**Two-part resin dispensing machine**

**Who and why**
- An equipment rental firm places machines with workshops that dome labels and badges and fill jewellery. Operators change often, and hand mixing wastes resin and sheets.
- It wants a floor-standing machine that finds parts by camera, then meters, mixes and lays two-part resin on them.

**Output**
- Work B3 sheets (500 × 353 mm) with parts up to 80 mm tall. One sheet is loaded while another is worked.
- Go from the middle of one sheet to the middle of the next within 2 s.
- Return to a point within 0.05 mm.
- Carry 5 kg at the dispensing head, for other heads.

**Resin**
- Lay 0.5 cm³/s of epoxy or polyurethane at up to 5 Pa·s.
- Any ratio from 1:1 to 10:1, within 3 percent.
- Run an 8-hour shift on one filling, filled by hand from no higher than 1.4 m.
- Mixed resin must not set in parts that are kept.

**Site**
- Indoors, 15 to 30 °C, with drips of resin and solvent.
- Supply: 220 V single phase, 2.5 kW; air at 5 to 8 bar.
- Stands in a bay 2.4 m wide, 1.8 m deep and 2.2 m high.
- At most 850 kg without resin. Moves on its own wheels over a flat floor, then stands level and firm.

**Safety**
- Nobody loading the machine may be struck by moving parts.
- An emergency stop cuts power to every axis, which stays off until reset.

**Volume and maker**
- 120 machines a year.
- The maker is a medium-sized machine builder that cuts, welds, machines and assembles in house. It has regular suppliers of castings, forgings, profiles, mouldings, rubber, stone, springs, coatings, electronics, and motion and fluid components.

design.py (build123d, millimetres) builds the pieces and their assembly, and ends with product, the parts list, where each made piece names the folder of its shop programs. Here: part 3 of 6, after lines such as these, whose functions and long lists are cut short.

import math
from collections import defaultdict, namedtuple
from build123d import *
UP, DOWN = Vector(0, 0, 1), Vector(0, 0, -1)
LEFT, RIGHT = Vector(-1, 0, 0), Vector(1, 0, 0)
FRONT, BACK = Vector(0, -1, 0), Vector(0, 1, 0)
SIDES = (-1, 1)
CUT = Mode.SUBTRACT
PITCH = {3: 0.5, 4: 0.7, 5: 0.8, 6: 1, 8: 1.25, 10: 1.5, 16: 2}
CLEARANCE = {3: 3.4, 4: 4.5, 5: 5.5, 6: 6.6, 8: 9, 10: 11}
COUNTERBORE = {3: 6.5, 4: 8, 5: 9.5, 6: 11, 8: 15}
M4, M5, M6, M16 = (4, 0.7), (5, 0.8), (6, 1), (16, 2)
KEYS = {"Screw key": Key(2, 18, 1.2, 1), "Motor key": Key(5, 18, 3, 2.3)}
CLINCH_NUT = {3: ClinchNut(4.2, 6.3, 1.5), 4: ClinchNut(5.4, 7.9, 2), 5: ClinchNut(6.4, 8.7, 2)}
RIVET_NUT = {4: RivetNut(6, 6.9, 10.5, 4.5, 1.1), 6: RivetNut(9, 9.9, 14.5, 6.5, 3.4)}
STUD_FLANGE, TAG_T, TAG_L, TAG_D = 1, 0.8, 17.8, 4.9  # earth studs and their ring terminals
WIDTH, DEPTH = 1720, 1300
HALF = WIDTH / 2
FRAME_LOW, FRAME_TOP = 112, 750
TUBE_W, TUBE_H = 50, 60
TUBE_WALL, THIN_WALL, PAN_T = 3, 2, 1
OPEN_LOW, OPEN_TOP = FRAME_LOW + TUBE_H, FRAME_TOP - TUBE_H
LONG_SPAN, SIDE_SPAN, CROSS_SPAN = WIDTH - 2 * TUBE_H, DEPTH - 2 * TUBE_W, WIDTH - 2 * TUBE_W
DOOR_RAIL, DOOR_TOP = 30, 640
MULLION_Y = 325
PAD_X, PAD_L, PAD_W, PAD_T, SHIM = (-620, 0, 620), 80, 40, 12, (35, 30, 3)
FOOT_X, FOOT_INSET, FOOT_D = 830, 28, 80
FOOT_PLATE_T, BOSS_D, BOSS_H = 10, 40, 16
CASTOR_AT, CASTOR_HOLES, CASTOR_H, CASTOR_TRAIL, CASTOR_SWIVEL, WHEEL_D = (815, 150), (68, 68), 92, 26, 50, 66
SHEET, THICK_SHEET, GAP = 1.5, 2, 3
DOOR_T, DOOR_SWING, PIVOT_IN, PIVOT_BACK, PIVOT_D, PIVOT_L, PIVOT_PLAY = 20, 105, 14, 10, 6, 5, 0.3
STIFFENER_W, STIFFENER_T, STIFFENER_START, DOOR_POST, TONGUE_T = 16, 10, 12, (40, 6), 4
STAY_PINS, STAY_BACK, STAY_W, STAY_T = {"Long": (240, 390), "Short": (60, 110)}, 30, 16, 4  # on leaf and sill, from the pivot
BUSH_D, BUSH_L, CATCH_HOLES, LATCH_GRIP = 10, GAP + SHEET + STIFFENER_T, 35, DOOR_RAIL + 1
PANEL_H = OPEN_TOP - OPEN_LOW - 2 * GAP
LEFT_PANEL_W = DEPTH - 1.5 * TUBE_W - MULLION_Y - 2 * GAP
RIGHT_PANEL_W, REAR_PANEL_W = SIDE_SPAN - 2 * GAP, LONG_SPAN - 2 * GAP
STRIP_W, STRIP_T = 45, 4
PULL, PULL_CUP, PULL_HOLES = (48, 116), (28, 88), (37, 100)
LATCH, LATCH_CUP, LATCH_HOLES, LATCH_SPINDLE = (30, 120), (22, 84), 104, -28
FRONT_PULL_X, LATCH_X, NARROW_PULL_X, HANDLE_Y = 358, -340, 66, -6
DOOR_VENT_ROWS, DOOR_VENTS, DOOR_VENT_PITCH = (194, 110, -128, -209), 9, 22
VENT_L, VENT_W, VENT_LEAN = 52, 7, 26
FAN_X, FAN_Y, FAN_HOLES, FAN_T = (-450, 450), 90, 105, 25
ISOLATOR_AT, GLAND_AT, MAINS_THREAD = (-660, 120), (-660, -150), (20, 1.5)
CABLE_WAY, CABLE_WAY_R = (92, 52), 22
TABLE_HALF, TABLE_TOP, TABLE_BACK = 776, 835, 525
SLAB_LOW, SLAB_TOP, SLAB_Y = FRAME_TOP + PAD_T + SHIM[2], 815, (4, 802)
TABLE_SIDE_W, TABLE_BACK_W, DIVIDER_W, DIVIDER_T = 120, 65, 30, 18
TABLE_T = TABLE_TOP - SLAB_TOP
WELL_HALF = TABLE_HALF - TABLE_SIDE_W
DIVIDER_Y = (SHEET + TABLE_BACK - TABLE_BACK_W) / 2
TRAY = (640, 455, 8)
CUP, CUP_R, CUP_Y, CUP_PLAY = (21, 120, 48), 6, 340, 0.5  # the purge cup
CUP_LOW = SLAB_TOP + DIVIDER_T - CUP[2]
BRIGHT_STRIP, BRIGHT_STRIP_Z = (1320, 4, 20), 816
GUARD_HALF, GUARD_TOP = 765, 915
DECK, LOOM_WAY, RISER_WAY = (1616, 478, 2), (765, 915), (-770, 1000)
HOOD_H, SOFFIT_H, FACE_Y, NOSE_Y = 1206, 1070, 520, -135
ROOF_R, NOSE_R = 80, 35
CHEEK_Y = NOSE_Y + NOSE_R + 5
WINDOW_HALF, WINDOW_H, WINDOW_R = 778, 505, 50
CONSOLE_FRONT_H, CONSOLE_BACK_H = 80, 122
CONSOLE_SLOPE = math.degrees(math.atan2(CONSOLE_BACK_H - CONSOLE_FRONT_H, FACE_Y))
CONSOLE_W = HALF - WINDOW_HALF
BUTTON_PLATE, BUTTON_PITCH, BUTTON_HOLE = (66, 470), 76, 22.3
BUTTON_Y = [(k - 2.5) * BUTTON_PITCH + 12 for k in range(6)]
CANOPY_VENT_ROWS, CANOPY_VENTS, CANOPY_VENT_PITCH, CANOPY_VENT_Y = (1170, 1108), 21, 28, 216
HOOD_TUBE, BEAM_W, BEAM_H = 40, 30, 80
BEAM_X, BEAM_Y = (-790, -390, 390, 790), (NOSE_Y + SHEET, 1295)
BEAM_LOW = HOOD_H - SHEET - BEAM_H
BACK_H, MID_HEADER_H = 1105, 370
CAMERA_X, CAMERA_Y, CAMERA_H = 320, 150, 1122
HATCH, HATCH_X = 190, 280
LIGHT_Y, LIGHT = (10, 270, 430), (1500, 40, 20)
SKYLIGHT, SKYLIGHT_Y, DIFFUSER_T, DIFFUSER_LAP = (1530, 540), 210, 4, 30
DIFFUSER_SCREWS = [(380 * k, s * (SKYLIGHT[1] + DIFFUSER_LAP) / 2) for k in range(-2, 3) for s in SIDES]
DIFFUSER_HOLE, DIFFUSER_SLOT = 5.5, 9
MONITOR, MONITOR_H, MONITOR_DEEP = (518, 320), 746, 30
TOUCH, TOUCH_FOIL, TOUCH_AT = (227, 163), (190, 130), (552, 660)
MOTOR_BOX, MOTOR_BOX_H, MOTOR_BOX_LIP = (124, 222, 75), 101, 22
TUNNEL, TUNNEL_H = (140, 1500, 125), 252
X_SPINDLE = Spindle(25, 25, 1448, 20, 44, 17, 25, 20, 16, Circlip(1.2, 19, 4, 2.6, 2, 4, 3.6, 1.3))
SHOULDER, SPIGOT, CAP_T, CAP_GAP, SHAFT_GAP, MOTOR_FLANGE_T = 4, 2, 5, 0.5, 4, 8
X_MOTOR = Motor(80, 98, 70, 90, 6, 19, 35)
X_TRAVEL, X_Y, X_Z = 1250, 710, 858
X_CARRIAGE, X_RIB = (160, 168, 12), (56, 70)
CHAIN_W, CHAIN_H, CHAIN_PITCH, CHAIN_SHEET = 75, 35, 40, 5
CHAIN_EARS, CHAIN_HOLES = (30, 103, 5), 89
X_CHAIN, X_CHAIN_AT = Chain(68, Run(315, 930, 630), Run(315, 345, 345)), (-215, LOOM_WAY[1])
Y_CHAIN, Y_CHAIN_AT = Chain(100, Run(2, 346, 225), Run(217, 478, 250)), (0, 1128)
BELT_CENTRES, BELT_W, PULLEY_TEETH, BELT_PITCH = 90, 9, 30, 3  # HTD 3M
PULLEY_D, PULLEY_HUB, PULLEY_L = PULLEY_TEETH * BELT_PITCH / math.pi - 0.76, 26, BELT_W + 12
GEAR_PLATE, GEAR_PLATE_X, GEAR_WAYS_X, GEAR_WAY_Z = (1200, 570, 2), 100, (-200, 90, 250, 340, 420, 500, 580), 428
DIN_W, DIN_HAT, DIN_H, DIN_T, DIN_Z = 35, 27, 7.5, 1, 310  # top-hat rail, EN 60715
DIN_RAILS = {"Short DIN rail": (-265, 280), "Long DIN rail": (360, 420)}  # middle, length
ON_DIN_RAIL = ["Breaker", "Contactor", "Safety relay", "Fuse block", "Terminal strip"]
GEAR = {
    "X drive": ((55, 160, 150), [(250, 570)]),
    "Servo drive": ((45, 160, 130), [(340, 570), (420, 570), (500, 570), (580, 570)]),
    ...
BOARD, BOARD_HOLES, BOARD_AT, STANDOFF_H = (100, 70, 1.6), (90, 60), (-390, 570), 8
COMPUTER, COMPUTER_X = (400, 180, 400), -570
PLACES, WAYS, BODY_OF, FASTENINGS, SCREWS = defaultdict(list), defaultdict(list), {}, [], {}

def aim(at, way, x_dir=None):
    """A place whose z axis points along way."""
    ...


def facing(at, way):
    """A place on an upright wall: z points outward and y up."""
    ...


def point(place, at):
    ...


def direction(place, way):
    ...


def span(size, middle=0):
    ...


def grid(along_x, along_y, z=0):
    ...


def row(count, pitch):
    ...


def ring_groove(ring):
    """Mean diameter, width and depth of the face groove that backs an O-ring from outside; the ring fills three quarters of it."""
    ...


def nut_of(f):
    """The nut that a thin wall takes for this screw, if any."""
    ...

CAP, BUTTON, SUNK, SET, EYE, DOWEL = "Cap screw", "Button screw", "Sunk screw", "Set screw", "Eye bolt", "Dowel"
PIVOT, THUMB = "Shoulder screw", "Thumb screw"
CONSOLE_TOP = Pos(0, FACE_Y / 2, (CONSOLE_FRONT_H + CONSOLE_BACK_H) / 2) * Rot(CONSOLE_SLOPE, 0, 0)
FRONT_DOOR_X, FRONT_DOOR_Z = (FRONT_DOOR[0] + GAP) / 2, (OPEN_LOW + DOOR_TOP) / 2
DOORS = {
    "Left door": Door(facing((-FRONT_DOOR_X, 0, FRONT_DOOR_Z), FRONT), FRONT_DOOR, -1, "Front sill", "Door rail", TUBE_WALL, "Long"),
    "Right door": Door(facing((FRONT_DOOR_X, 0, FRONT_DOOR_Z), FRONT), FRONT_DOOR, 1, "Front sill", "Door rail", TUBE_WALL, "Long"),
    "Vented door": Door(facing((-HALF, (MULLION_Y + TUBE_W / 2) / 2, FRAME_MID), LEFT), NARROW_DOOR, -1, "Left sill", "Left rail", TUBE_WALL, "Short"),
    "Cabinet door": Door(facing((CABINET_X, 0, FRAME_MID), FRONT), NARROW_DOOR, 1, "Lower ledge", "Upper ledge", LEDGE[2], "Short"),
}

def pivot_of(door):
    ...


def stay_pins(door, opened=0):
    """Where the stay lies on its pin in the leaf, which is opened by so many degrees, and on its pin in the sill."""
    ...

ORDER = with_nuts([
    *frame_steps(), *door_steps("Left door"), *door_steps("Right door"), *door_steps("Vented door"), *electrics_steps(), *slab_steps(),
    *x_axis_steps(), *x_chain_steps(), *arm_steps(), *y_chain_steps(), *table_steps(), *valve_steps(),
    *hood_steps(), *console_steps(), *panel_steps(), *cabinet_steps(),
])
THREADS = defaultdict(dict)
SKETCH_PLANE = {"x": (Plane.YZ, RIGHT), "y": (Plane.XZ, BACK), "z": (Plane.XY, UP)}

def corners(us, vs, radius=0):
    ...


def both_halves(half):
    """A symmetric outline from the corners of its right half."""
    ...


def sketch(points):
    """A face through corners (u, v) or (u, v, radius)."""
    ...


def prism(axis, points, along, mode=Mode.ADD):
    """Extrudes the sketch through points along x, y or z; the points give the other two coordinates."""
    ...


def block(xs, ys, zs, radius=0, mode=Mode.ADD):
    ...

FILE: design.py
def rod(d, along, at=(0, 0, 0), way=UP, mode=Mode.ADD):
    with Locations(aim(at, way) * Pos(0, 0, sum(along) / 2)):
        Cylinder(d / 2, abs(along[1] - along[0]), mode=mode)


def bore(d, along, at=(0, 0, 0), way=UP):
    rod(d, along, at, way, CUT)


def hexagon(flats, along, at=(0, 0, 0), way=UP, mode=Mode.ADD):
    points = [(flats / math.sqrt(3) * math.cos(k * math.pi / 3), flats / math.sqrt(3) * math.sin(k * math.pi / 3)) for k in range(6)]
    extrude(aim(at, way) * Pos(0, 0, along[0]) * sketch(points), amount=along[1] - along[0], dir=way, mode=mode)


def turned(points, at=(0, 0, 0), way=UP, mode=Mode.ADD):
    """Revolves the section through (radius, height) about way."""
    revolve(aim(at, way) * Plane.XZ.location * sketch(points), Axis(at, way), mode=mode)


def seat(d, depth, at=(0, 0, 0), way=UP):
    """A bore with a lead-in, whose mouth at the given point looks along way."""
    turned([(0, 0), (d / 2 + 0.5, 0), (d / 2, -0.5), (d / 2, -depth), (0, -depth)], at, way, CUT)


def folded(points, t, radius):
    """The section of a sheet with one face through points and its metal to their left."""
    spots, faces = [Vector(*p) for p in points], ([], [])
    ways = [(b - a).normalized() for a, b in zip(spots, spots[1:])]
    for spot, before, after in zip(spots, ways[:1] + ways, ways + ways[-1:]):
        inward, turn = UP.cross(before + after) / (1 + before.dot(after)), before.cross(after).Z
        for face, offset in zip(faces, (0, t)):
            corner = spot + inward * offset
            face.append((corner.X, corner.Y, 0 if abs(turn) < 1e-9 else radius + (t - offset if turn > 0 else offset)))
    return faces[0] + faces[1][::-1]


def fold(axis, points, along, t=SHEET, radius=None):
    """Bent sheet; the inside radius is one thickness unless given."""
    prism(axis, folded(points, t, radius or t), along)


def corner_reliefs(points):
    """Notches that free the bends where two of them meet."""
    with Locations(*points):
        Box(5 * SHEET, 5 * SHEET, 5 * SHEET, mode=CUT)


def box_tube(axis, w, h, length, wall=TUBE_WALL, middle=0):
    prism(axis, corners(span(w), span(h), 1.5 * wall), span(length, middle))
    prism(axis, corners(span(w - 2 * wall), span(h - 2 * wall), wall / 2), span(length, middle), CUT)


def list_thread(piece, size, at, way, along, male, through=False):
    start, end = (tuple(round(v, 3) for v in Vector(at) + way * s) for s in along)
    THREADS[piece][start] = {"male": male, "d": size[0], "pitch": size[1], "from": start, "to": end, "through": through}


def stud(piece, size, along, at=(0, 0, 0), way=UP):
    rod(size[0], along, at, way)
    list_thread(piece, size, at, way, along, True)


def tap(piece, size, depth, at=(0, 0, 0), way=UP, through=False):
    """A female thread whose mouth looks along way."""
    bore(size[0], (-depth, 0), at, way)
    list_thread(piece, size, at, way, (0, -depth), False, through)


def drilled(d, depth):
    """The foot of a blind hole's section, with the drill's point."""
    return [(d / 2, -depth), (0, -depth - 0.3 * d)]


def countersunk(d, mouth, depth):
    return [(0, 0), (mouth / 2, 0), (d / 2, (d - mouth) / 2), (d / 2, -depth), (0, -depth)]


def cut_ring_groove(ring, top):
    d, width, depth = ring_groove(ring)
    turned(corners(span(width, d / 2), (top - depth, top)), mode=CUT)


def tapped_depth(f):
    return f.wall or math.ceil(2 * (f.length - f.grip + 1.5 * PITCH[f.d])) / 2


def dowel_hole(f, d, wall):
    """The section of a reamed hole: through a wall, or blind."""
    return corners((0, d / 2), (-wall, 0)) if wall else [(0, 0), (d / 2, 0), (d / 2, -f.grip - 1), (f.d / 2 - 0.1, -f.grip - 1), *drilled(f.d - 0.2, f.grip + 1.5)]


def lower_hole(f):
    """The section of the hole that holds a screw, its nut or a dowel."""
    if f.style == DOWEL:
        return dowel_hole(f, f.d, f.wall)
    if nut_of(f) == f"Rivet nut M{f.d}":
        return countersunk(*RIVET_NUT[f.d][:2], f.wall)
    if nut_of(f):
        return corners((0, (BUSH_D + 0.1 if f.style == PIVOT else CLINCH_NUT[f.d].hole) / 2), (-f.wall, 0))
    depth, core = tapped_depth(f), round(f.d - PITCH[f.d], 1)
    foot = [(0, -depth)] if f.wall else [(core / 2, -depth), *drilled(core, depth + 2 * PITCH[f.d])]
    return [(0, 0), (f.d / 2, 0), (f.d / 2, -depth), *foot]


def upper_hole(f):
    """The section of the hole that a screw or dowel passes."""
    if f.style == DOWEL:
        return [(r, -z) for r, z, *_ in dowel_hole(f, f.d + 0.02, f.sink)]
    r = CLEARANCE[f.d] / 2
    if f.style == SUNK:
        return [(0, 0), (r, 0), (r, f.grip - 1.12 * f.d + r), (1.12 * f.d, f.grip), (0, f.grip)]
    head = [(COUNTERBORE[f.d] / 2, f.grip), (COUNTERBORE[f.d] / 2, f.grip + f.sink)] if f.sink else []
    return [(0, 0), (r, 0), (r, f.grip), *head, (0, f.grip + f.sink)]


def screw_holes(part, piece):
    """Cuts the holes for screws, nuts and dowels that the layout gives this piece."""
    box, holes = part.part.bounding_box(), {}
    for f in (f for f in FASTENINGS if piece == f.into or piece in f.through):
        for place in PLACES[piece]:
            at, way = point(place.inverse(), f.at), direction(place.inverse(), f.way)
            if all(min(a, b) < high + 0.1 and max(a, b) > low - 0.1 for a, b, low, high in zip(at, at + way * f.grip, box.min, box.max)):
                section = Plane.XZ.location * sketch(lower_hole(f) if piece == f.into else upper_hole(f))
                holes[tuple(round(v, 2) for v in at)] = aim(at, way) * Solid.revolve(section, 360, Axis.Z)
                if piece == f.into and f.style != DOWEL and not nut_of(f):
                    list_thread(piece, (f.d, PITCH[f.d]), at, way, (0, -tapped_depth(f)), False, bool(f.wall))
    if holes:
        add(list(holes.values()), mode=CUT)


def way_outline(grown=0):
    return corners(span(CABLE_WAY[0] + 2 * grown), span(CABLE_WAY[1] + 2 * grown), CABLE_WAY_R + grown)


def cable_ways(piece):
    """Cuts the oval cable ways that the layout gives this piece."""
    extrude([PLACES[piece][0].inverse() * at * sketch(way_outline()) for at in WAYS[piece]], amount=8, both=True, mode=CUT)


def vent_row(plane, count, pitch, lean):
    """A row of slanted slots through the sheet that lies under plane."""
    slot = Rot(0, 0, lean) * sketch(corners(span(VENT_W), span(VENT_L), VENT_W / 2))
    extrude([plane * Pos(x, 0, 0) * slot for x in row(count, pitch)], amount=SHEET, dir=direction(plane, DOWN), mode=CUT)


# ---------------------------------------------------------------- Frame


def frame_member(piece, axis, length, wall=TUBE_WALL, foot_y=None):
    """A length of the frame's box section, lying with its tall side upright."""
    with BuildPart() as member:
        box_tube(axis, TUBE_W, TUBE_H, length, wall)
        underside = Vector(0, 0, -TUBE_H / 2)
        bore(5, (0, wall), underside + SKETCH_PLANE[axis][1] * 300)  # vents the tube for welding
        if foot_y is not None:  # the middle foot's stem rises into the tube to set the machine on its castors
            bore(18, (0, wall), underside + BACK * foot_y)
        screw_holes(member, piece)
    return member.part


def frame_post(piece, length):
    with BuildPart() as post:
        box_tube("z", TUBE_H, TUBE_W, length)
        if piece == "Mullion":
            bore(5, (-TUBE_WALL, 0), (TUBE_H / 2, 0, 0), RIGHT)  # vents the tube for welding
        screw_holes(post, piece)
    return post.part


def make_front_sill():
    return frame_member("Front sill", "x", LONG_SPAN, foot_y=FOOT_INSET - TUBE_W / 2)


def make_rear_sill():
    return frame_member("Rear sill", "x", LONG_SPAN, foot_y=TUBE_W / 2 - FOOT_INSET)


def make_left_sill():
    return frame_member("Left sill", "y", SIDE_SPAN)


def make_right_sill():
    return frame_member("Right sill", "y", SIDE_SPAN)


def make_front_rail():
    return frame_member("Front rail", "x", LONG_SPAN)


def make_rear_rail():
    return frame_member("Rear rail", "x", LONG_SPAN)


def make_left_rail():
    return frame_member("Left rail", "y", SIDE_SPAN)


def make_right_rail():
    return frame_member("Right rail", "y", SIDE_SPAN)


def make_floor_bearer():
    return frame_member("Floor bearer", "x", CROSS_SPAN, THIN_WALL)


def make_slab_bearer():
    return frame_member("Slab bearer", "x", CROSS_SPAN)


def make_deck_bearer():
    return frame_member("Deck bearer", "x", CROSS_SPAN, THIN_WALL)


def make_front_post():
    return frame_post("Front post", FRAME_TOP - FRAME_LOW)


def make_rear_post():
    return frame_post("Rear post", FRAME_TOP - FRAME_LOW)


def make_mullion():
    return frame_post("Mullion", OPEN_TOP - OPEN_LOW)


def make_door_rail():
    with BuildPart() as rail:
        box_tube("x", DOOR_RAIL, DOOR_RAIL, LONG_SPAN)
        screw_holes(rail, "Door rail")
    return rail.part


def make_door_post():
    """Stands behind the meeting edges of the front doors, for the lock's tongue"""
    with BuildPart() as post:
        block(span(DOOR_POST[0]), span(DOOR_POST[1]), (0, DOOR_TOP - OPEN_LOW))
    return post.part


def tapped_bush(piece, d):
    with BuildPart() as bush:
        rod(d, (-BUSH_L, 0))
        chamfer(bush.edges().filter_by(GeomType.CIRCLE), 0.5)
        tap(piece, M5, BUSH_L, through=True)
    return bush.part


def make_welded_bush():
    """Sunk into a tube, it takes the shoulder screw that a door turns on"""
    return tapped_bush("Welded bush", BUSH_D)


def make_stay_post():
    """Stands on the sill, and takes the shoulder screw that a door's stay slides on"""
    return tapped_bush("Stay post", STAY_W)


def make_floor_pan():
    """Laps 10 onto the sills, notched round the posts"""
    with BuildPart() as pan:
        block(span(CROSS_SPAN + 20), span(SIDE_SPAN + 20), (0, PAN_T))
        with Locations(*grid(WIDTH - TUBE_H, DEPTH - TUBE_W), (TUBE_H / 2 - HALF, MULLION_Y - DEPTH / 2, 0)):
            Box(TUBE_H + 10, TUBE_W + 10, 4 * PAN_T, mode=CUT)
        screw_holes(pan, "Floor pan")
    return pan.part


def make_panel_strip():
    with BuildPart() as strip:
        block(span(STRIP_W), span(PANEL_H - 16), (-STRIP_T, 0))
        screw_holes(strip, "Panel strip")
    return strip.part


def make_slab_pad():
    with BuildPart() as pad:
        block(span(PAD_L), span(PAD_W), (0, PAD_T))
        screw_holes(pad, "Slab pad")
    return pad.part


def make_slab_shim():
    """A pack of slotted leaves. The slab is set down on three packs, and the other three are made up to their gaps before any screw is tightened"""
    with BuildPart() as shim:
        block(span(SHIM[0]), span(SHIM[1]), (0, SHIM[2]), 3)
        block((-CLEARANCE[8] / 2, SHIM[0]), span(CLEARANCE[8]), (0, SHIM[2]), CLEARANCE[8] / 2, CUT)
    return shim.part


def make_corner_plate():
    """Carries a foot and a castor; the foot's axis is the origin."""
    with BuildPart() as plate:
        block((FOOT_X - HALF, 60), (-FOOT_INSET, 175), span(FOOT_PLATE_T), 4)
        bore(17, span(FOOT_PLATE_T))
        screw_holes(plate, "Corner plate")
    return plate.part


def make_middle_plate():
    with BuildPart() as plate:
        block(span(60), span(48), span(FOOT_PLATE_T), 4)
        bore(17, span(FOOT_PLATE_T))
    return plate.part


def make_foot_boss():
    with BuildPart() as boss:
        rod(BOSS_D, (0, BOSS_H))
        chamfer(boss.edges().filter_by(GeomType.CIRCLE), 1)
        tap("Foot boss", M16, BOSS_H, (0, 0, BOSS_H), through=True)
    return boss.part


def make_foot_nut():
    with BuildPart() as nut:
        hexagon(24, (0, 8))
        bore(M16[0], (0, 8))
    return nut.part


def make_levelling_foot():
    with BuildPart() as foot:
        turned([(0, 0), (FOOT_D / 2, 0), (FOOT_D / 2, 8, 2), (16, 19), (11, 30), (8, 32), (8, 60), (0, 60)])
        hexagon(30, (44, 60))
        stud("Levelling foot", M16, (60, FRAME_LOW - 4))
    return foot.part


def make_castor_fork():
    axle = (0, CASTOR_TRAIL, WHEEL_D / 2 - CASTOR_H)
    with BuildPart() as fork:
        extrude(Rot(0, 0, -CASTOR_SWIVEL) * sketch(corners(span(86), span(86), 8)), amount=4.5, dir=DOWN)
        rod(62, (-16, -4.5))
        prism("x", [(-28, -16), (CASTOR_TRAIL - 12, axle[2] - 12, 8), (CASTOR_TRAIL + 14, axle[2] - 12, 8), (30, -16)], span(47))
        block(span(40), span(120), (-CASTOR_H, -20), mode=CUT)
        rod(10, span(54), axle, RIGHT)
        screw_holes(fork, "Castor fork")
    return fork.part


def make_castor_wheel():
    with BuildPart() as wheel:
        turned([(5, -19.5), (WHEEL_D / 2, -19.5, 5), (WHEEL_D / 2, 19.5, 5), (5, 19.5)], (0, CASTOR_TRAIL, WHEEL_D / 2 - CASTOR_H), RIGHT)
    return wheel.part


# ---------------------------------------------------------------- Doors and panels


def door_leaf(piece, lipped=False):
    """A folded tray with a pivot hole in its top and bottom edges. A lip reaches behind the next door, whose lock thus holds both."""
    door = DOORS[piece]
    (w, h), (x, _, z) = door.size, pivot_of(door)
    edge = [(w / 2 + 15, -DOOR_T - 1), (w / 2, -DOOR_T - 1)] if lipped else [(w / 2, -DOOR_T)]
    fold("x", [(h / 2, -DOOR_T), (h / 2, 0), (-h / 2, 0), (-h / 2, -DOOR_T)], span(w - 4 * SHEET))
    fold("y", [*edge, (w / 2, 0), (-w / 2, 0), (-w / 2, -DOOR_T)], span(h - 4 * SHEET))
    corner_reliefs(grid(w, h))
    bore(PIVOT_D + PIVOT_PLAY, span(h), (x, 0, z), BACK)


def door_stiffener(door):
    """Welded into the foot of the leaf: it carries the stay's pin, which is the origin, and is the magnet's strike."""
    pin = STAY_PINS[door.stay][0]
    with BuildPart() as bar:
        block((STIFFENER_START - pin, math.floor(door.size[0]) - PIVOT_IN - 5 - pin), span(STIFFENER_W), (-STIFFENER_T, 0))
        screw_holes(bar, f"{door.stay} stiffener")
    return bar.part


def door_stay(door):
    """Turns on the leaf and slides on the sill's pin; the end of its slot stops the door short of the jamb."""
    shut, opened = (math.dist(*stay_pins(door, angle)) for angle in (0, DOOR_SWING))
    slot = PIVOT_D + PIVOT_PLAY
    with BuildPart() as stay:
        block((-STAY_W / 2, opened + STAY_W / 2), span(STAY_W), (0, STAY_T), STAY_W / 2)
        bore(slot, (0, STAY_T))
        block((shut - slot, opened + PIVOT_D / 2), span(slot), (0, STAY_T), slot / 2, CUT)
    return stay.part


def make_long_stiffener():
    return door_stiffener(DOORS["Left door"])


def make_short_stiffener():
    return door_stiffener(DOORS["Vented door"])


def make_long_stay():
    return door_stay(DOORS["Left door"])


def make_short_stay():
    return door_stay(DOORS["Vented door"])


def handle_cutout(x, cup):
    block(span(cup[0] + 1, x), span(cup[1] + 1, HANDLE_Y), (-SHEET, 0), 6, CUT)


def make_left_door():
    with BuildPart() as door:
        door_leaf("Left door", lipped=True)
        handle_cutout(FRONT_PULL_X, PULL_CUP)
        screw_holes(door, "Left door")
    return door.part


def make_right_door():
    with BuildPart() as door:
        door_leaf("Right door")
        handle_cutout(LATCH_X, LATCH_CUP)
        screw_holes(door, "Right door")
    return door.part


def make_vented_door():
    with BuildPart() as door:
        door_leaf("Vented door")
        handle_cutout(NARROW_PULL_X, PULL_CUP)
        for y, side in zip(DOOR_VENT_ROWS, SIDES * 2):
            vent_row(Pos(0, y, 0), DOOR_VENTS, DOOR_VENT_PITCH, side * VENT_LEAN)
        screw_holes(door, "Vented door")
    return door.part


def make_cabinet_door():
    with BuildPart() as door:
        door_leaf("Cabinet door")
        handle_cutout(-NARROW_PULL_X, PULL_CUP)
        screw_holes(door, "Cabinet door")
    return door.part


def make_door_pull():
    with BuildPart() as pull:
        block(span(PULL[0]), span(PULL[1]), (0, 2.5), 5)
        block(span(PULL_CUP[0]), span(PULL_CUP[1]), (-16, 0), 8)
        block(span(PULL_CUP[0] - 4), span(PULL_CUP[1] - 4), (-14, 2.5), 7, CUT)
        screw_holes(pull, "Door pull")
    return pull.part


def make_latch():
    with BuildPart() as latch:
        block(span(LATCH[0]), span(LATCH[1]), (0, 6), 12)
        block(span(LATCH_CUP[0]), span(LATCH_CUP[1]), (-16, 0), 6)
        block(span(16), (-14, 48), (6, 9), 6)  # the lever, folded flush
        bore(12, (-16, 6), (0, LATCH_SPINDLE, 0))
        screw_holes(latch, "Latch")
    return latch.part


def make_latch_spindle():
    with BuildPart() as spindle:
        rod(11.9, (-LATCH_GRIP, 6))
        rod(16, (6, 9))
        block(span(1.5), span(8), (7, 9), mode=CUT)
        block(span(6), span(6), (-LATCH_GRIP - TONGUE_T, -LATCH_GRIP))
        screw_holes(spindle, "Latch spindle")
    return spindle.part


def make_latch_tongue():
    """Reaches behind the door post, to its middle"""
    with BuildPart() as tongue:
        block((-round(FRONT_DOOR_X + LATCH_X), 12), span(24), (0, TONGUE_T), 6)
        block(span(6.2), span(6.2), (0, TONGUE_T), mode=CUT)
    return tongue.part


def make_magnetic_catch():
    """Its slots let it be set against the door."""
    with BuildPart() as catch:
        block(span(46), (0, 3), (-14, 0))
        block(span(24), (0, 13), (-14, 0))
        for side in SIDES:
            prism("y", corners(span(3.5, side * CATCH_HOLES / 2), span(6, -7), 1.75), (0, 3), CUT)
    return catch.part


def make_pivot_washer():
    with BuildPart() as washer:
        turned(corners((3.2, 6), (0, GAP)))
    return washer.part


def panel_sheet(width):
    fold("x", [(PANEL_H / 2, -15), (PANEL_H / 2, 0), (-PANEL_H / 2, 0), (-PANEL_H / 2, -15)], span(width))


def make_left_panel():
    with BuildPart() as panel:
        panel_sheet(LEFT_PANEL_W)
        screw_holes(panel, "Left panel")
    return panel.part


def make_right_panel():
    with BuildPart() as panel:
        panel_sheet(RIGHT_PANEL_W)
        cable_ways("Right panel")
        screw_holes(panel, "Right panel")
    return panel.part


def make_rear_panel():
    with BuildPart() as panel:
        panel_sheet(REAR_PANEL_W)
        with BuildSketch():
            with Locations(*[(x, FAN_Y) for x in FAN_X]):
                with GridLocations(1, 11, 1, 10):
                    SlotOverall(92, VENT_W)
            with Locations(ISOLATOR_AT):
                Circle(20)
            with Locations(GLAND_AT):
                Circle(MAINS_THREAD[0] / 2 + 0.2)
        extrude(amount=-SHEET, mode=CUT)
        screw_holes(panel, "Rear panel")
    return panel.part


# ---------------------------------------------------------------- Table


def cup_outline(y=0, grown=0):
    return corners(span(CUP[0] + 2 * grown), span(CUP[1] + 2 * grown, y), CUP_R + grown)


def make_slab():
    with BuildPart() as slab:
        block(span(2 * TABLE_HALF), span(SLAB_Y[1] - SLAB_Y[0]), (0, SLAB_TOP - SLAB_LOW))
        prism("z", cup_outline(CUP_Y - sum(SLAB_Y) / 2, 3 * CUP_PLAY), (CUP_LOW - SLAB_LOW, SLAB_TOP - SLAB_LOW), CUT)
        screw_holes(slab, "Slab")
    return slab.part


def make_deck():
    with BuildPart() as deck:
        block(span(DECK[0]), span(DECK[1]), (0, DECK[2]), 3)
        cable_ways("Deck")
        screw_holes(deck, "Deck")
    return deck.part


def make_apron():
    """Hides the slab's edge; it is cut down to the trays in front of each."""
    with BuildPart() as apron:
        fold("x", [(0, TABLE_TOP - FRAME_TOP), (0, 0), (40, 0)], span(2 * TABLE_HALF))
        for side in SIDES:
            block((side * DIVIDER_W / 2, side * WELL_HALF), (0, SHEET), (SLAB_TOP + TRAY[2] - FRAME_TOP, TABLE_TOP - FRAME_TOP), mode=CUT)
        screw_holes(apron, "Apron")
    return apron.part


def make_bright_strip():
    with BuildPart() as strip:
        prism("y", corners(span(BRIGHT_STRIP[0]), span(BRIGHT_STRIP[2]), 2), (-BRIGHT_STRIP[1], 0))
        screw_holes(strip, "Bright strip")
    return strip.part


def table_plate(piece, width, depth, thickness=TABLE_T, radius=0):
    with BuildPart() as plate:
        block(span(width), span(depth), (0, thickness), radius)
        screw_holes(plate, piece)
    return plate.part


def make_table_back_strip():
    return table_plate("Table back strip", 2 * WELL_HALF - 1, TABLE_BACK_W)


def make_table_side_strip():
    return table_plate("Table side strip", TABLE_SIDE_W, TABLE_BACK - SHEET - 0.5)

def make_table_divider():
    with BuildPart() as divider:
        block(span(DIVIDER_W), span(TABLE_BACK - TABLE_BACK_W - SHEET - 0.5), (0, DIVIDER_T))
        prism("z", cup_outline(CUP_Y - DIVIDER_Y, CUP_PLAY), (0, DIVIDER_T), CUT)
        screw_holes(divider, "Table divider")
    return divider.part


def make_purge_cup():
    """Stands flush in the divider, where the needle parks, purges and is flushed. It lifts out and is thrown away full"""
    with BuildPart() as cup:
        prism("z", cup_outline(), (0, CUP[2]))
        prism("z", cup_outline(grown=-1), (1, CUP[2]), CUT)
    return cup.part


def make_tray():
    return table_plate("Tray", *TRAY, radius=3)


def make_front_guard():
    with BuildPart() as guard:
        fold("x", [(X_Y - X_RIB[1] - 3 - TABLE_BACK, GUARD_TOP - SLAB_TOP), (0, GUARD_TOP - SLAB_TOP), (0, 1)], span(2 * GUARD_HALF), THICK_SHEET)
        screw_holes(guard, "Front guard")
    return guard.part


# ---------------------------------------------------------------- Hood


def hood_side(piece, side):
    """Wall, canopy cheek and console cheek in one sheet, with a foot turned inward."""
    wall, foot = (0, -side * SHEET), [(0, 20), (0, 0), (-side * 40, 0)][::-side]
    with BuildPart() as sheet:
        prism("x", [(0, 10), (DEPTH, 10), (DEPTH, HOOD_H, ROOF_R), (CHEEK_Y, HOOD_H), (CHEEK_Y, SOFFIT_H),
                    (FACE_Y, SOFFIT_H), (FACE_Y, CONSOLE_BACK_H), (0, CONSOLE_FRONT_H)], wall)
        fold("y", foot, (0, DEPTH))
        for h, lean in zip(CANOPY_VENT_ROWS, (side, -side)):
            vent_row(facing((0, CANOPY_VENT_Y, h), RIGHT * side), CANOPY_VENTS, CANOPY_VENT_PITCH, lean * VENT_LEAN)
        if side < 0:  # the hood is lowered over the X motor, and the X cover slides out here
            prism("x", corners(span(2 * X_RIB[0], X_Y), (-20, 195), 10), (0, 40), CUT)
        screw_holes(sheet, piece)
    return sheet.part


def make_left_hood_side():
    return hood_side("Left hood side", -1)


def make_right_hood_side():
    return hood_side("Right hood side", 1)


def make_hood_face():
    with BuildPart() as face:
        prism("z", both_halves([(WINDOW_HALF, WINDOW_H, WINDOW_R), (WINDOW_HALF, 2 * SHEET), (HALF - SHEET, 2 * SHEET), (HALF - SHEET, BEAM_LOW - 10)]), (-SHEET, 0))
        with BuildSketch():
            with Locations((0, MONITOR_H)):
                RectangleRounded(MONITOR[0] - 20, MONITOR[1] - 20, 3)
            with Locations(TOUCH_AT):
                RectangleRounded(TOUCH[0] - 24, TOUCH[1] - 24, 3)
        extrude(amount=-SHEET, mode=CUT)
        screw_holes(face, "Hood face")
    return face.part


def hood_post(piece):
    with BuildPart() as post:
        box_tube("z", HOOD_TUBE, HOOD_TUBE, BEAM_LOW - 4.5, THIN_WALL, (4.5 - BEAM_LOW) / 2)
        screw_holes(post, piece)
    return post.part


def make_front_hood_post():
    return hood_post("Front hood post")


def make_rear_hood_post():
    return hood_post("Rear hood post")


def make_header():
    with BuildPart() as header:
        box_tube("x", HOOD_TUBE, HOOD_TUBE, WIDTH - 2 * (SHEET + HOOD_TUBE), THIN_WALL)
        bore(5, (-THIN_WALL, 0), (0, 0, HOOD_TUBE / 2))  # vents the tube for welding
    return header.part


def make_canopy_beam():
    end = (BEAM_Y[1] - BEAM_Y[0]) / 2
    with BuildPart() as beam:
        box_tube("y", BEAM_W, BEAM_H, 2 * end, THIN_WALL)
        prism("x", [(end, -BEAM_H / 2), (end, BEAM_H / 2), (end - BEAM_H, BEAM_H / 2)], span(BEAM_W), CUT)  # mitred under the roof's round edge
        screw_holes(beam, "Canopy beam")
    return beam.part


def console(piece, side):
    """Sloping top with its front and its inner edge turned down; the hood's side closes it outside."""
    half, length = CONSOLE_W / 2, FACE_Y / math.cos(math.radians(CONSOLE_SLOPE))
    skirt = sketch(folded([(0, 0), (-side * half, 0), (-side * half, -50)][::side], SHEET, SHEET))
    with BuildPart() as desk:
        fold("x", [(FACE_Y, CONSOLE_BACK_H), (0, CONSOLE_FRONT_H), (0, 2 * SHEET)], (side * (half - SHEET), side * (2 * SHEET - half)))
        extrude(CONSOLE_TOP * Pos(0, length / 2, 0) * Plane.XZ.location * skirt, amount=length - 2 * SHEET, dir=direction(CONSOLE_TOP, FRONT))
        with BuildSketch(Plane(CONSOLE_TOP)):
            with Locations((0, sum(BUTTON_Y) / len(BUTTON_Y))):
                RectangleRounded(42, 5 * BUTTON_PITCH + 36, 15)
        extrude(amount=-SHEET, mode=CUT)
        block(span(2 * CONSOLE_W), (FACE_Y - 0.1, FACE_Y + 10), (0, 2 * CONSOLE_BACK_H), mode=CUT)
        screw_holes(desk, piece)
    return desk.part


def make_left_console():
    return console("Left console", -1)


def make_right_console():
    return console("Right console", 1)


def button_plate(piece, count):
    with BuildPart() as plate:
        with BuildSketch():
            RectangleRounded(*BUTTON_PLATE, 4)
            with Locations(*[(0, y) for y in BUTTON_Y[:count]]):
                Circle(BUTTON_HOLE / 2, mode=CUT)
        extrude(amount=SHEET)
        screw_holes(plate, piece)
    return plate.part


def make_left_button_plate():
    return button_plate("Left button plate", 5)


def make_right_button_plate():
    return button_plate("Right button plate", 6)


def make_soffit():
    with BuildPart() as soffit:
        prism("z", both_halves([(HALF - SHEET, NOSE_Y + SHEET - SKYLIGHT_Y, NOSE_R - SHEET), (HALF - SHEET, FACE_Y - SKYLIGHT_Y)]), (0, SHEET))
        block(span(SKYLIGHT[0]), span(SKYLIGHT[1]), (0, SHEET), 5, CUT)
        screw_holes(soffit, "Soffit")
    return soffit.part


def make_fascia():
    with BuildPart() as fascia:
        fold("z", [(-HALF, CHEEK_Y - NOSE_Y), (-HALF, 0), (HALF, 0), (HALF, CHEEK_Y - NOSE_Y)], (0, HOOD_H - SOFFIT_H), radius=NOSE_R - SHEET)
    return fascia.part


def make_roof():
    edge = HALF - SHEET - 0.5
    with BuildPart() as roof:
        fold("x", [(DEPTH, BACK_H + 1 - HOOD_H), (DEPTH, 0), (0, 0)], span(2 * edge), radius=ROOF_R - SHEET)
        prism("z", both_halves([(edge, NOSE_Y + SHEET + 0.5, NOSE_R - SHEET), (edge, 0)]), (-SHEET, 0))
        for side in SIDES:
            block(span(HATCH - 36, side * HATCH_X), span(HATCH - 36, CAMERA_Y), (-SHEET, 0), 10, CUT)
        screw_holes(roof, "Roof")
    return roof.part


def make_camera_hatch():
    return table_plate("Camera hatch", HATCH, HATCH, SHEET, 8)


def make_hood_back():
    with BuildPart() as back:
        block(span(WIDTH - 2 * SHEET - 1), (2 * SHEET + 1, BACK_H), (-SHEET, 0))
        block(span(TUNNEL[1] - 4), span(TUNNEL[0] - 4, TUNNEL_H), (-SHEET, 0), 5, CUT)
        screw_holes(back, "Hood back")
    return back.part


def cover_box(piece, w, h, depth, top_lip=0):
    """A hat section with both ends turned down; the upper end may have a lip of its own."""
    lip = w / 2 + 35
    upper = [(h / 2 + top_lip, SHEET), (h / 2, SHEET)] if top_lip else [(h / 2, 0.5)]
    with BuildPart() as cover:
        fold("y", [(lip, SHEET), (w / 2, SHEET), (w / 2, depth), (-w / 2, depth), (-w / 2, SHEET), (-lip, SHEET)], span(h - 4 * SHEET))
        fold("x", [*upper, (h / 2, depth), (-h / 2, depth), (-h / 2, 0.5)], span(w - 4 * SHEET))
        corner_reliefs(grid(w, h, depth))
        screw_holes(cover, piece)
    return cover.part


def make_motor_box():
    return cover_box("Motor box", *MOTOR_BOX, MOTOR_BOX_LIP)


def make_arm_tunnel():
    return cover_box("Arm tunnel", *TUNNEL)


def make_monitor_bracket():
    edge = MONITOR[1] / 2 - 5
    with BuildPart() as bracket:
        fold("x", both_halves([(edge + 25, -SHEET), (edge, -SHEET), (edge, -MONITOR_DEEP)]), span(140))
        screw_holes(bracket, "Monitor bracket")
    return bracket.part


def make_camera_bracket():
    """Its slots set the camera's height"""
    beam = BEAM_X[2] - BEAM_W / 2 - CAMERA_X
    with BuildPart() as bracket:
        fold("z", [(-15, 14.5), (beam, 14.5), (beam, 50)], (4, 60), THICK_SHEET)
        for z in (14, 34):
            prism("y", corners(span(3.4), span(9, z), 1.7), (14.5, 16.5), CUT)
        screw_holes(bracket, "Camera bracket")
    return bracket.part


def make_diffuser():
    """Comes off from below, for the lights and cameras. The middle screws locate it, and slots at the others leave the acrylic room to grow."""
    with BuildPart() as diffuser:
        with BuildSketch():
            RectangleRounded(SKYLIGHT[0] + 2 * DIFFUSER_LAP, SKYLIGHT[1] + 2 * DIFFUSER_LAP, 5)
            with Locations(*[(s * CAMERA_X, CAMERA_Y - SKYLIGHT_Y) for s in SIDES]):
                Circle(22, mode=CUT)
            with Locations(*[(x, y) for x, y in DIFFUSER_SCREWS if x == 0]):
                Circle(DIFFUSER_HOLE / 2, mode=CUT)
            with Locations(*[(x, y) for x, y in DIFFUSER_SCREWS if x != 0]):
                SlotOverall(DIFFUSER_SLOT, DIFFUSER_HOLE, mode=CUT)
        extrude(amount=DIFFUSER_T)
    return diffuser.part


# ---------------------------------------------------------------- Screens, cameras, buttons and switchgear


def make_monitor():
    with BuildPart() as monitor:
        block(span(MONITOR[0]), span(MONITOR[1]), (0, 12), 4)
        block(span(MONITOR[0] - 24), span(MONITOR[1] - 30, 4), (10.5, 12), mode=CUT)
        block(span(MONITOR[0] - 24), span(MONITOR[1] - 24), (-MONITOR_DEEP, 0), 6)
        screw_holes(monitor, "Monitor")
    return monitor.part


def make_touch_panel():
    with BuildPart() as panel:
        block(span(TOUCH[0]), span(TOUCH[1]), (0, 7), 5)
        chamfer(panel.edges().group_by(Axis.Z)[-1], 1.5)
        block(span(TOUCH_FOIL[0]), span(TOUCH_FOIL[1]), (6.2, 7), 3, CUT)
        block(span(156), span(90), (5, 7), mode=CUT)
        block(span(TOUCH[0] - 26), span(TOUCH[1] - 26), (-30, 0), 4)
        screw_holes(panel, "Touch panel")
    return panel.part


def make_touch_glass():
    with BuildPart() as glass:
        block(span(156), span(90), (5, 6))
    return glass.part


def make_camera():
    with BuildPart() as camera:
        block(span(29), span(29), (0, 42), 2)
        turned([(0, 0), (14, 0), (14, -8), (17, -8), (17, -30), (20, -34), (20, -46), (17, -46), (15, -42), (0, -42)])  # C-mount lens
        screw_holes(camera, "Camera")
    return camera.part


def make_light_bar():
    with BuildPart() as light:
        prism("x", both_halves([(LIGHT[1] / 2, -LIGHT[2], 8), (LIGHT[1] / 2, 0)]), span(LIGHT[0]))
        screw_holes(light, "Light bar")
    return light.part


def switch_barrel(piece, collar_h):
    """Collar, threaded barrel and contacts of a control for a 22 mm hole."""
    turned([(0, 0), (14.5, 0), (14.5, collar_h, 1.5), (0, collar_h)])
    stud(piece, (22, 1), (0, -16))
    rod(20, (-38, -16))


def make_push_button():
    with BuildPart() as button:
        switch_barrel("Push button", 10)
        rod(21, (10, 12))
    return button.part


def make_stop_button():
    with BuildPart() as button:
        switch_barrel("Stop button", 6)
        turned([(0, 6), (12, 6), (12, 12, 3), (0, 12)])
    return button.part


def make_selector_switch():
    with BuildPart() as switch:
        switch_barrel("Selector switch", 11)
        block(span(8), span(24), (11, 26), 3)
    return switch.part


def make_emergency_stop():
    with BuildPart() as button:
        switch_barrel("Emergency stop", 9)
        turned([(0, 9), (11, 9), (11, 16), (20, 18), (20, 29, 4), (0, 32)])
    return button.part


def make_ring_nut():
    with BuildPart() as nut:
        hexagon(25, (-4, 0))
        tap("Ring nut", (22, 1), 4)
    return nut.part


def make_mains_gland():
    with BuildPart() as gland:
        hexagon(25, (0, 6.5))
        turned([(0, 6.5), (12, 6.5), (12, 27, 5), (0, 27)])
        hexagon(25, (7.5, 17))
        stud("Mains gland", MAINS_THREAD, (0, -8))
        bore(11, (-8, 27))
    return gland.part


def make_gland_nut():
    with BuildPart() as nut:
        hexagon(26, (-6, 0))
        tap("Gland nut", MAINS_THREAD, 6)
    return nut.part


def make_grommet():
    """Its lips grip sheet of 1.5 to 3 mm."""
    with BuildPart() as grommet:
        prism("z", way_outline(), (-THICK_SHEET, 0))
        for lip in ((0, 2), (-THICK_SHEET - 2.5, -THICK_SHEET)):
            prism("z", way_outline(2), lip)
        prism("z", way_outline(-3), span(10), CUT)
    return grommet.part


def make_isolator():
    with BuildPart() as switch:
        block(span(64), span(64), (-60, 0), 4)
        rod(38, (0, 10))
        block(span(10), span(36), (10, 28), 4)
        screw_holes(switch, "Isolator")
    return switch.part


def make_fan():
    """Frame and rotor are drawn as one"""
    with BuildPart() as fan:
        block(span(120), span(120), (-FAN_T, 0), 6)
        bore(114, (-FAN_T, 0))
        rod(44, (-FAN_T, -2))
        with Locations((0, 0, -12)):
            with PolarLocations(39, 7):
                Box(38, 22, 1.5, rotation=(35, 0, 0))
        screw_holes(fan, "Fan")
    return fan.part


def din_rail(piece):
    brim = DIN_H - DIN_T
    with BuildPart() as rail:
        fold("x", both_halves([(DIN_W / 2, brim), (DIN_HAT / 2, brim), (DIN_HAT / 2, 0)])[::-1], span(DIN_RAILS[piece][1]), DIN_T, 0.8)
        screw_holes(rail, piece)
    return rail.part


def make_short_din_rail():
    return din_rail("Short DIN rail")


def make_long_din_rail():
    return din_rail("Long DIN rail")


def switchgear(piece):
    """A bought unit with a terminal ledge above and below. It clips over the brims of a top-hat rail, or has a fixing lug at each end."""
    w, h, depth = GEAR[piece][0]
    back, claw = 4 * (piece in ON_DIN_RAIL), DIN_W / 2 - 0.6
    with BuildPart() as case:
        prism("x", both_halves([(h / 2, back), (h / 2, depth - 12), (h / 2 - 12, depth - 12), (h / 2 - 12, depth)]), span(w))
        if piece in ON_DIN_RAIL:
            prism("x", both_halves([(DIN_W / 2 + 0.5, back), (claw, DIN_H - DIN_T), (DIN_W / 2, DIN_H - DIN_T), (DIN_W / 2, DIN_H)]), span(w), CUT)
        else:
            block(span(min(w, 30)), span(h + 28), (0, 2), 3)
        with Locations((0, 0, depth - 12)):
            with GridLocations(10, h - 12, min(int(w // 10), 12), 2):
                Hole(2.5, 4)
        screw_holes(case, piece)
    return case.part


def make_x_drive():
    return switchgear("X drive")


def make_servo_drive():
    return switchgear("Servo drive")


def make_motion_controller():
    return switchgear("Motion controller")


def make_plc():
    return switchgear("PLC")


def make_breaker():
    return switchgear("Breaker")


def make_mains_filter():
    return switchgear("Mains filter")


def make_contactor():
    return switchgear("Contactor")


def make_safety_relay():
    return switchgear("Safety relay")


def make_power_supply():
    return switchgear("Power supply")


def make_fuse_block():
    return switchgear("Fuse block")


def make_terminal_strip():
    return switchgear("Terminal strip")


def make_computer():
    length, width, height = COMPUTER
    with BuildPart() as case:
        block(span(length), span(width), (0, height), 5)
        block(span(length + 48), span(60), (0, 2), 5)
        with Locations(*[(-length / 2, 0, 130 + z) for z in row(10, 16)]):
            Box(6, width - 50, 6, mode=CUT)
        screw_holes(case, "Computer")
    return case.part


def make_electrical_plate():
    w, h, t = GEAR_PLATE
    with BuildPart() as plate:
        fold("x", [(0, 45), (0, -t), (h, -t)], span(w), t)
        for place in PLACES["Standoff"]:
            bore(CLINCH_NUT[3].hole, (0, t), point(PLACES["Electrical plate"][0].inverse(), place.position))
        cable_ways("Electrical plate")
        screw_holes(plate, "Electrical plate")
    return plate.part


def make_weld_stud():
    with BuildPart() as pin:
        rod(6.5, (0, STUD_FLANGE))
        stud("Weld stud", M5, (STUD_FLANGE, 10))
    return pin.part


def make_ring_terminal():
    with BuildPart() as tag:
        rod(9.5, (0, TAG_T))
        block((0, 10), span(3.4), (0, TAG_T))
        rod(TAG_D, (7.3, TAG_L), (0, 0, TAG_D / 2 + 0.1), RIGHT)
        bore(3.2, (12, TAG_L), (0, 0, TAG_D / 2 + 0.1), RIGHT)
        bore(5.3, (0, TAG_T))
    return tag.part


def make_flange_nut():
    with BuildPart() as nut:
        hexagon(8, (0, 5))
        rod(11.8, (0, 1))
        tap("Flange nut", M5, 5, way=DOWN)
    return nut.part


def make_locking_nut():
    with BuildPart() as nut:
        hexagon(7, (0, 3.2))
        turned([(0, 3.2), (3.4, 3.2), (3.4, 5, 0.6), (0, 5)])
        bore(M4[0], (0, 5))
    return nut.part


def make_clinch_nut(d):
    size = CLINCH_NUT[d]
    with BuildPart() as nut:
        turned([(d / 2, -0.9), (size.hole / 2, -0.9), (size.hole / 2, 0), (size.d / 2, 0), (size.d / 2, size.height), (d / 2, size.height)])
    return nut.part


def make_rivet_nut(d):
    """What is screwed on bears on its small, flush head. Setting folds its neck into a collar behind the wall; it is drawn as sold"""
    size = RIVET_NUT[d]
    with BuildPart() as nut:
        turned(countersunk(size.hole, size.head, size.length))
        bore(1.2 * d, (size.thread - size.length, 0))
        tap(f"Rivet nut M{d}", (d, PITCH[d]), size.thread, (0, 0, size.thread - size.length))
    return nut.part


def make_standoff():
    with BuildPart() as standoff:
        turned(corners((1.5, CLINCH_NUT[3].hole / 2), (0, GEAR_PLATE[2] + STANDOFF_H)))
    return standoff.part


def make_output_board():
    with BuildPart() as board:
        with BuildSketch():
            Rectangle(*BOARD[:2])
            with GridLocations(*BOARD_HOLES, 2, 2):
                Circle(1.6, mode=CUT)
        extrude(amount=BOARD[2])
    return board.part


# ---------------------------------------------------------------- Bought parts of the axes


def rail_section(rail, play=0):
    w, waist, h = rail.w / 2 + play, 0.38 * rail.w + play, rail.h
    return both_halves([(w, 0), (w, 0.45 * h), (waist, 0.58 * h), (waist, 0.68 * h), (w, 0.8 * h), (w, h + play)])


def profile_rail(rail):
    with BuildPart() as bar:
        prism("x", rail_section(rail), span(rail.length))
        with Locations((0, 0, rail.h)):
            with GridLocations(rail.pitch, 1, int((rail.length - rail.head) // rail.pitch) + 1, 1):
                CounterBoreHole(CLEARANCE[rail.bolt] / 2, rail.head / 2, rail.sink)
    return bar.part


def guide_block(piece, rail):
    with BuildPart() as runner:
        block(span(rail.steel_l), span(rail.block_w), (rail.gap, rail.top))
        block(span(rail.block_l), span(rail.block_w - 1), (rail.gap, rail.top - 1))  # end caps with their wipers
        prism("x", rail_section(rail, 0.05), span(rail.block_l), CUT)
        screw_holes(runner, piece)
    return runner.part


def key_outline(key):
    return corners(span(key.length), span(key.side), key.side / 2)


def parallel_key(key):
    with BuildPart() as bar:
        prism("z", key_outline(key), (0, key.side))
    return bar.part


def make_screw_key():
    return parallel_key(KEYS["Screw key"])


def make_motor_key():
    return parallel_key(KEYS["Motor key"])


def keyway(piece, name):
    """Cuts the seat for the key of this name in a shaft."""
    place = PLACES[piece][0].inverse() * PLACES[name][0]
    extrude(place * sketch(key_outline(KEYS[name])), amount=KEYS[name].side, dir=direction(place, UP), mode=CUT)


def ball_screw(piece, spindle, support, key=None):
    groove = spindle.thread + support.tail_w
    with BuildPart() as screw:
        stud(piece, (spindle.d, spindle.lead), (0, spindle.thread))
        rod(spindle.journal, (-spindle.journal_l, 0))
        list_thread(piece, (spindle.journal, 1), (0, 0, 0), UP, (-spindle.journal_l, 2 - support.width - support.spacer_l), True)
        rod(spindle.end_d, (-spindle.journal_l - spindle.end_l, -spindle.journal_l))
        rod(spindle.tail_d, (spindle.thread, spindle.thread + spindle.tail_l))
        rims = screw.edges().filter_by(GeomType.CIRCLE).sort_by(Axis.Z)
        chamfer([rims[0], rims[-1]], 0.5)
        turned(corners((spindle.clip.groove / 2, spindle.d), (groove, groove + spindle.clip.t + 0.1)), mode=CUT)
        if key:
            keyway(piece, key)
    return screw.part


def ball_nut(piece, spindle, nut):
    with BuildPart() as body:
        rod(nut.flange_d, (-nut.flange_t, 0))
        block(span(nut.flange_d), span(nut.flat), (-nut.flange_t, 0), mode=Mode.INTERSECT)
        rod(nut.d, (0, nut.length - nut.flange_t))
        bore(spindle.d + 0.2, (-nut.flange_t, nut.length))
        list_thread(piece, (spindle.d, spindle.lead), (0, 0, 0), UP, (-nut.flange_t, nut.length - nut.flange_t), False)
        screw_holes(body, piece)
    return body.part


def bearing_ring(d, od, along, outer):
    race = (d + 0.32 * (od - d)) / 2
    with BuildPart() as ring:
        turned(corners((race + 0.03, od / 2) if outer else (d / 2, race), along))
    return ring.part


def lock_nut(piece, spindle, support):
    with BuildPart() as nut:
        rod(support.nut_d, (-support.nut_h, 0))
        with Locations((0, 0, -support.nut_h)):
            with PolarLocations(support.nut_d / 2, 4):
                Box(3, 4, support.nut_h, mode=CUT)
        tap(piece, (spindle.journal, 1), support.nut_h)
    return nut.part


def circlip(clip):
    hanging = (Align.CENTER, Align.MAX)
    inner, across = clip.groove / 2, (clip.gap + clip.wide) / 2
    with BuildPart() as ring:
        with BuildSketch() as flat:
            with Locations((0, 0.2 * clip.back)):
                Circle(inner + 0.8 * clip.back)
            with Locations(*[(s * across, -0.6 * inner) for s in SIDES]):
                Rectangle(clip.wide, inner + clip.lug, align=hanging)
            Circle(inner + clip.lug, mode=Mode.INTERSECT)
            Circle(inner, mode=CUT)
            Rectangle(clip.gap, inner + 2 * clip.lug, align=hanging, mode=CUT)
            fillet(flat.vertices(), 0.15 * clip.back)
            with Locations(*[(s * across, -math.sqrt((inner + clip.lug - clip.hole) ** 2 - across ** 2)) for s in SIDES]):
                Circle(clip.hole / 2, mode=CUT)
        extrude(amount=clip.t)
    return ring.part


def coupling(d, motor_l, load_l, motor_bore, load_bore):
    """Two slit clamp hubs and the member between them; the motor's side lies toward -z."""
    with BuildPart() as hubs:
        rod(d, (-motor_l, load_l))
        turned(corners((d / 2 - 3, d), span(SHAFT_GAP)), mode=CUT)
        for shaft, along in ((motor_bore, (-motor_l, -SHAFT_GAP / 2)), (load_bore, (SHAFT_GAP / 2, load_l))):
            bore(shaft, along)
            block((0, d), span(1.2), along, mode=CUT)
            rod(4, span(d / 2), (0.36 * d, 0, sum(along) / 2), BACK)  # the clamp screw across the slit
        bore(load_bore, span(SHAFT_GAP))
    return hubs.part


def motor_case(piece, motor):
    """Flange, stator, pilot and two sockets; the shaft leaves along +z."""
    half, relief = motor.flange / 2, motor.pcd / math.sqrt(8) - motor.bolt
    stator = [(relief, -half), (relief, -relief, 3), (half, -relief), (half, relief), (relief, relief, 3), (relief, half)]
    with BuildPart() as case:
        block(span(motor.flange), span(motor.flange), (-MOTOR_FLANGE_T, 0), 4)
        prism("z", both_halves(stator), (-motor.length, -MOTOR_FLANGE_T))
        rod(motor.pilot - 0.04, (0, 3))
        for z in (14 - motor.length, 46 - motor.length):
            block(span(20), (half, half + 12), span(18, z), 2)
        bore(motor.shaft + 0.1, (-12, 3))
        bore(0.55 * motor.flange + 1, (29.9 - motor.length, -11.9))
        screw_holes(case, piece)
    return case.part


def motor_rotor(motor, piece=None, key=None):
    with BuildPart() as rotor:
        rod(motor.shaft, (-12, motor.shaft_l))
        chamfer(rotor.edges().sort_by(Axis.Z)[-1], 0.5)
        rod(0.55 * motor.flange, (30 - motor.length, -12))
        if key:
            keyway(piece, key)
    return rotor.part


def timing_pulley(piece, shaft, key):
    """A keyed hub, then the toothed rim between two flanges; the teeth are drawn as their outer cylinder"""
    r, hub = PULLEY_D / 2, PULLEY_HUB / 2
    with BuildPart() as pulley:
        turned([(shaft / 2, 0), (hub, 0), (hub, 8), (16, 8), (16, 9.5), (r, 9.5), (r, BELT_W + 10.5), (16, BELT_W + 10.5), (16, PULLEY_L), (shaft / 2, PULLEY_L)])
        block((0, shaft / 2 + key.in_hub), span(key.side), (0, PULLEY_L), mode=CUT)
        screw_holes(pulley, piece)
    return pulley.part


def link_seams(places, w, h):
    with BuildPart(mode=Mode.PRIVATE) as seam:
        Box(2, w + 2, h + 2)
        Box(2, w - 1.4, h - 1.4, mode=CUT)
    return [at * seam.part for at in places]


def chain_bend(chain):
    """The links that are rolling, about the origin, with their legs along +x."""
    w, h, links = CHAIN_W - 3.2, CHAIN_H - 3.2, round(math.pi * chain.radius / CHAIN_PITCH)
    joints = [Pos(x, 0, side * chain.radius) for side, run in zip(SIDES, chain[1:]) for x in range(CHAIN_PITCH // 2, run.leg - 4, CHAIN_PITCH)]
    seams = link_seams(joints + [Rot(0, -(k + 0.5) * 180 / links, 0) * Pos(0, 0, chain.radius) for k in range(links)], w, h)
    with BuildPart() as bend:
        for wall, mode in ((0, Mode.ADD), (3, CUT)):
            reach, t = chain.radius + h / 2 - wall, h - 2 * wall
            path = [(chain.upper.leg, reach), (-reach, reach), (-reach, -reach), (chain.lower.leg, -reach)]
            prism("y", folded(path, t, reach - t), span(w - 2 * wall), mode)
        add(seams, mode=CUT)
    return bend.part


def chain_run(piece, chain, side):
    """The links that lie straight, with the end bracket's two ears."""
    run, (ear_l, ear_w, ear_t) = chain.upper if side > 0 else chain.lower, CHAIN_EARS
    middle, face = side * chain.radius, side * (chain.radius + CHAIN_H / 2)
    seams = link_seams([Pos(x, 0, middle) for x in range(run.end - ear_l - 5, run.start + 5, -CHAIN_PITCH)], CHAIN_W, CHAIN_H)
    with BuildPart() as links:
        block((run.start, run.end), span(CHAIN_W), span(CHAIN_H, middle))
        block((run.end - ear_l, run.end), span(ear_w), (face, face - side * ear_t), 4)
        block((run.start, run.end), span(CHAIN_W - 3), span(CHAIN_H - 3, middle), mode=CUT)
        if seams:
            add(seams, mode=CUT)
        screw_holes(links, piece)
    return links.part


def make_x_chain_bend():
    return chain_bend(X_CHAIN)


def make_x_chain_lower_run():
    return chain_run("X chain lower run", X_CHAIN, -1)


def make_x_chain_upper_run():
    return chain_run("X chain upper run", X_CHAIN, 1)


def make_y_chain_bend():
    return chain_bend(Y_CHAIN)


def make_y_chain_lower_run():
    return chain_run("Y chain lower run", Y_CHAIN, -1)


def make_y_chain_upper_run():
    return chain_run("Y chain upper run", Y_CHAIN, 1)


def make_sensor_box():
    with BuildPart() as box:
        block(span(24), span(90), (0, 18), 3)
        for y in row(4, 16):  # keyed M8 sockets
            rod(9, (18, 24), (0, y, 0))
        screw_holes(box, "Sensor box")
    return box.part


def make_large_coupling():
    return coupling(44, 25, 25, X_MOTOR.shaft, X_SPINDLE.end_d)
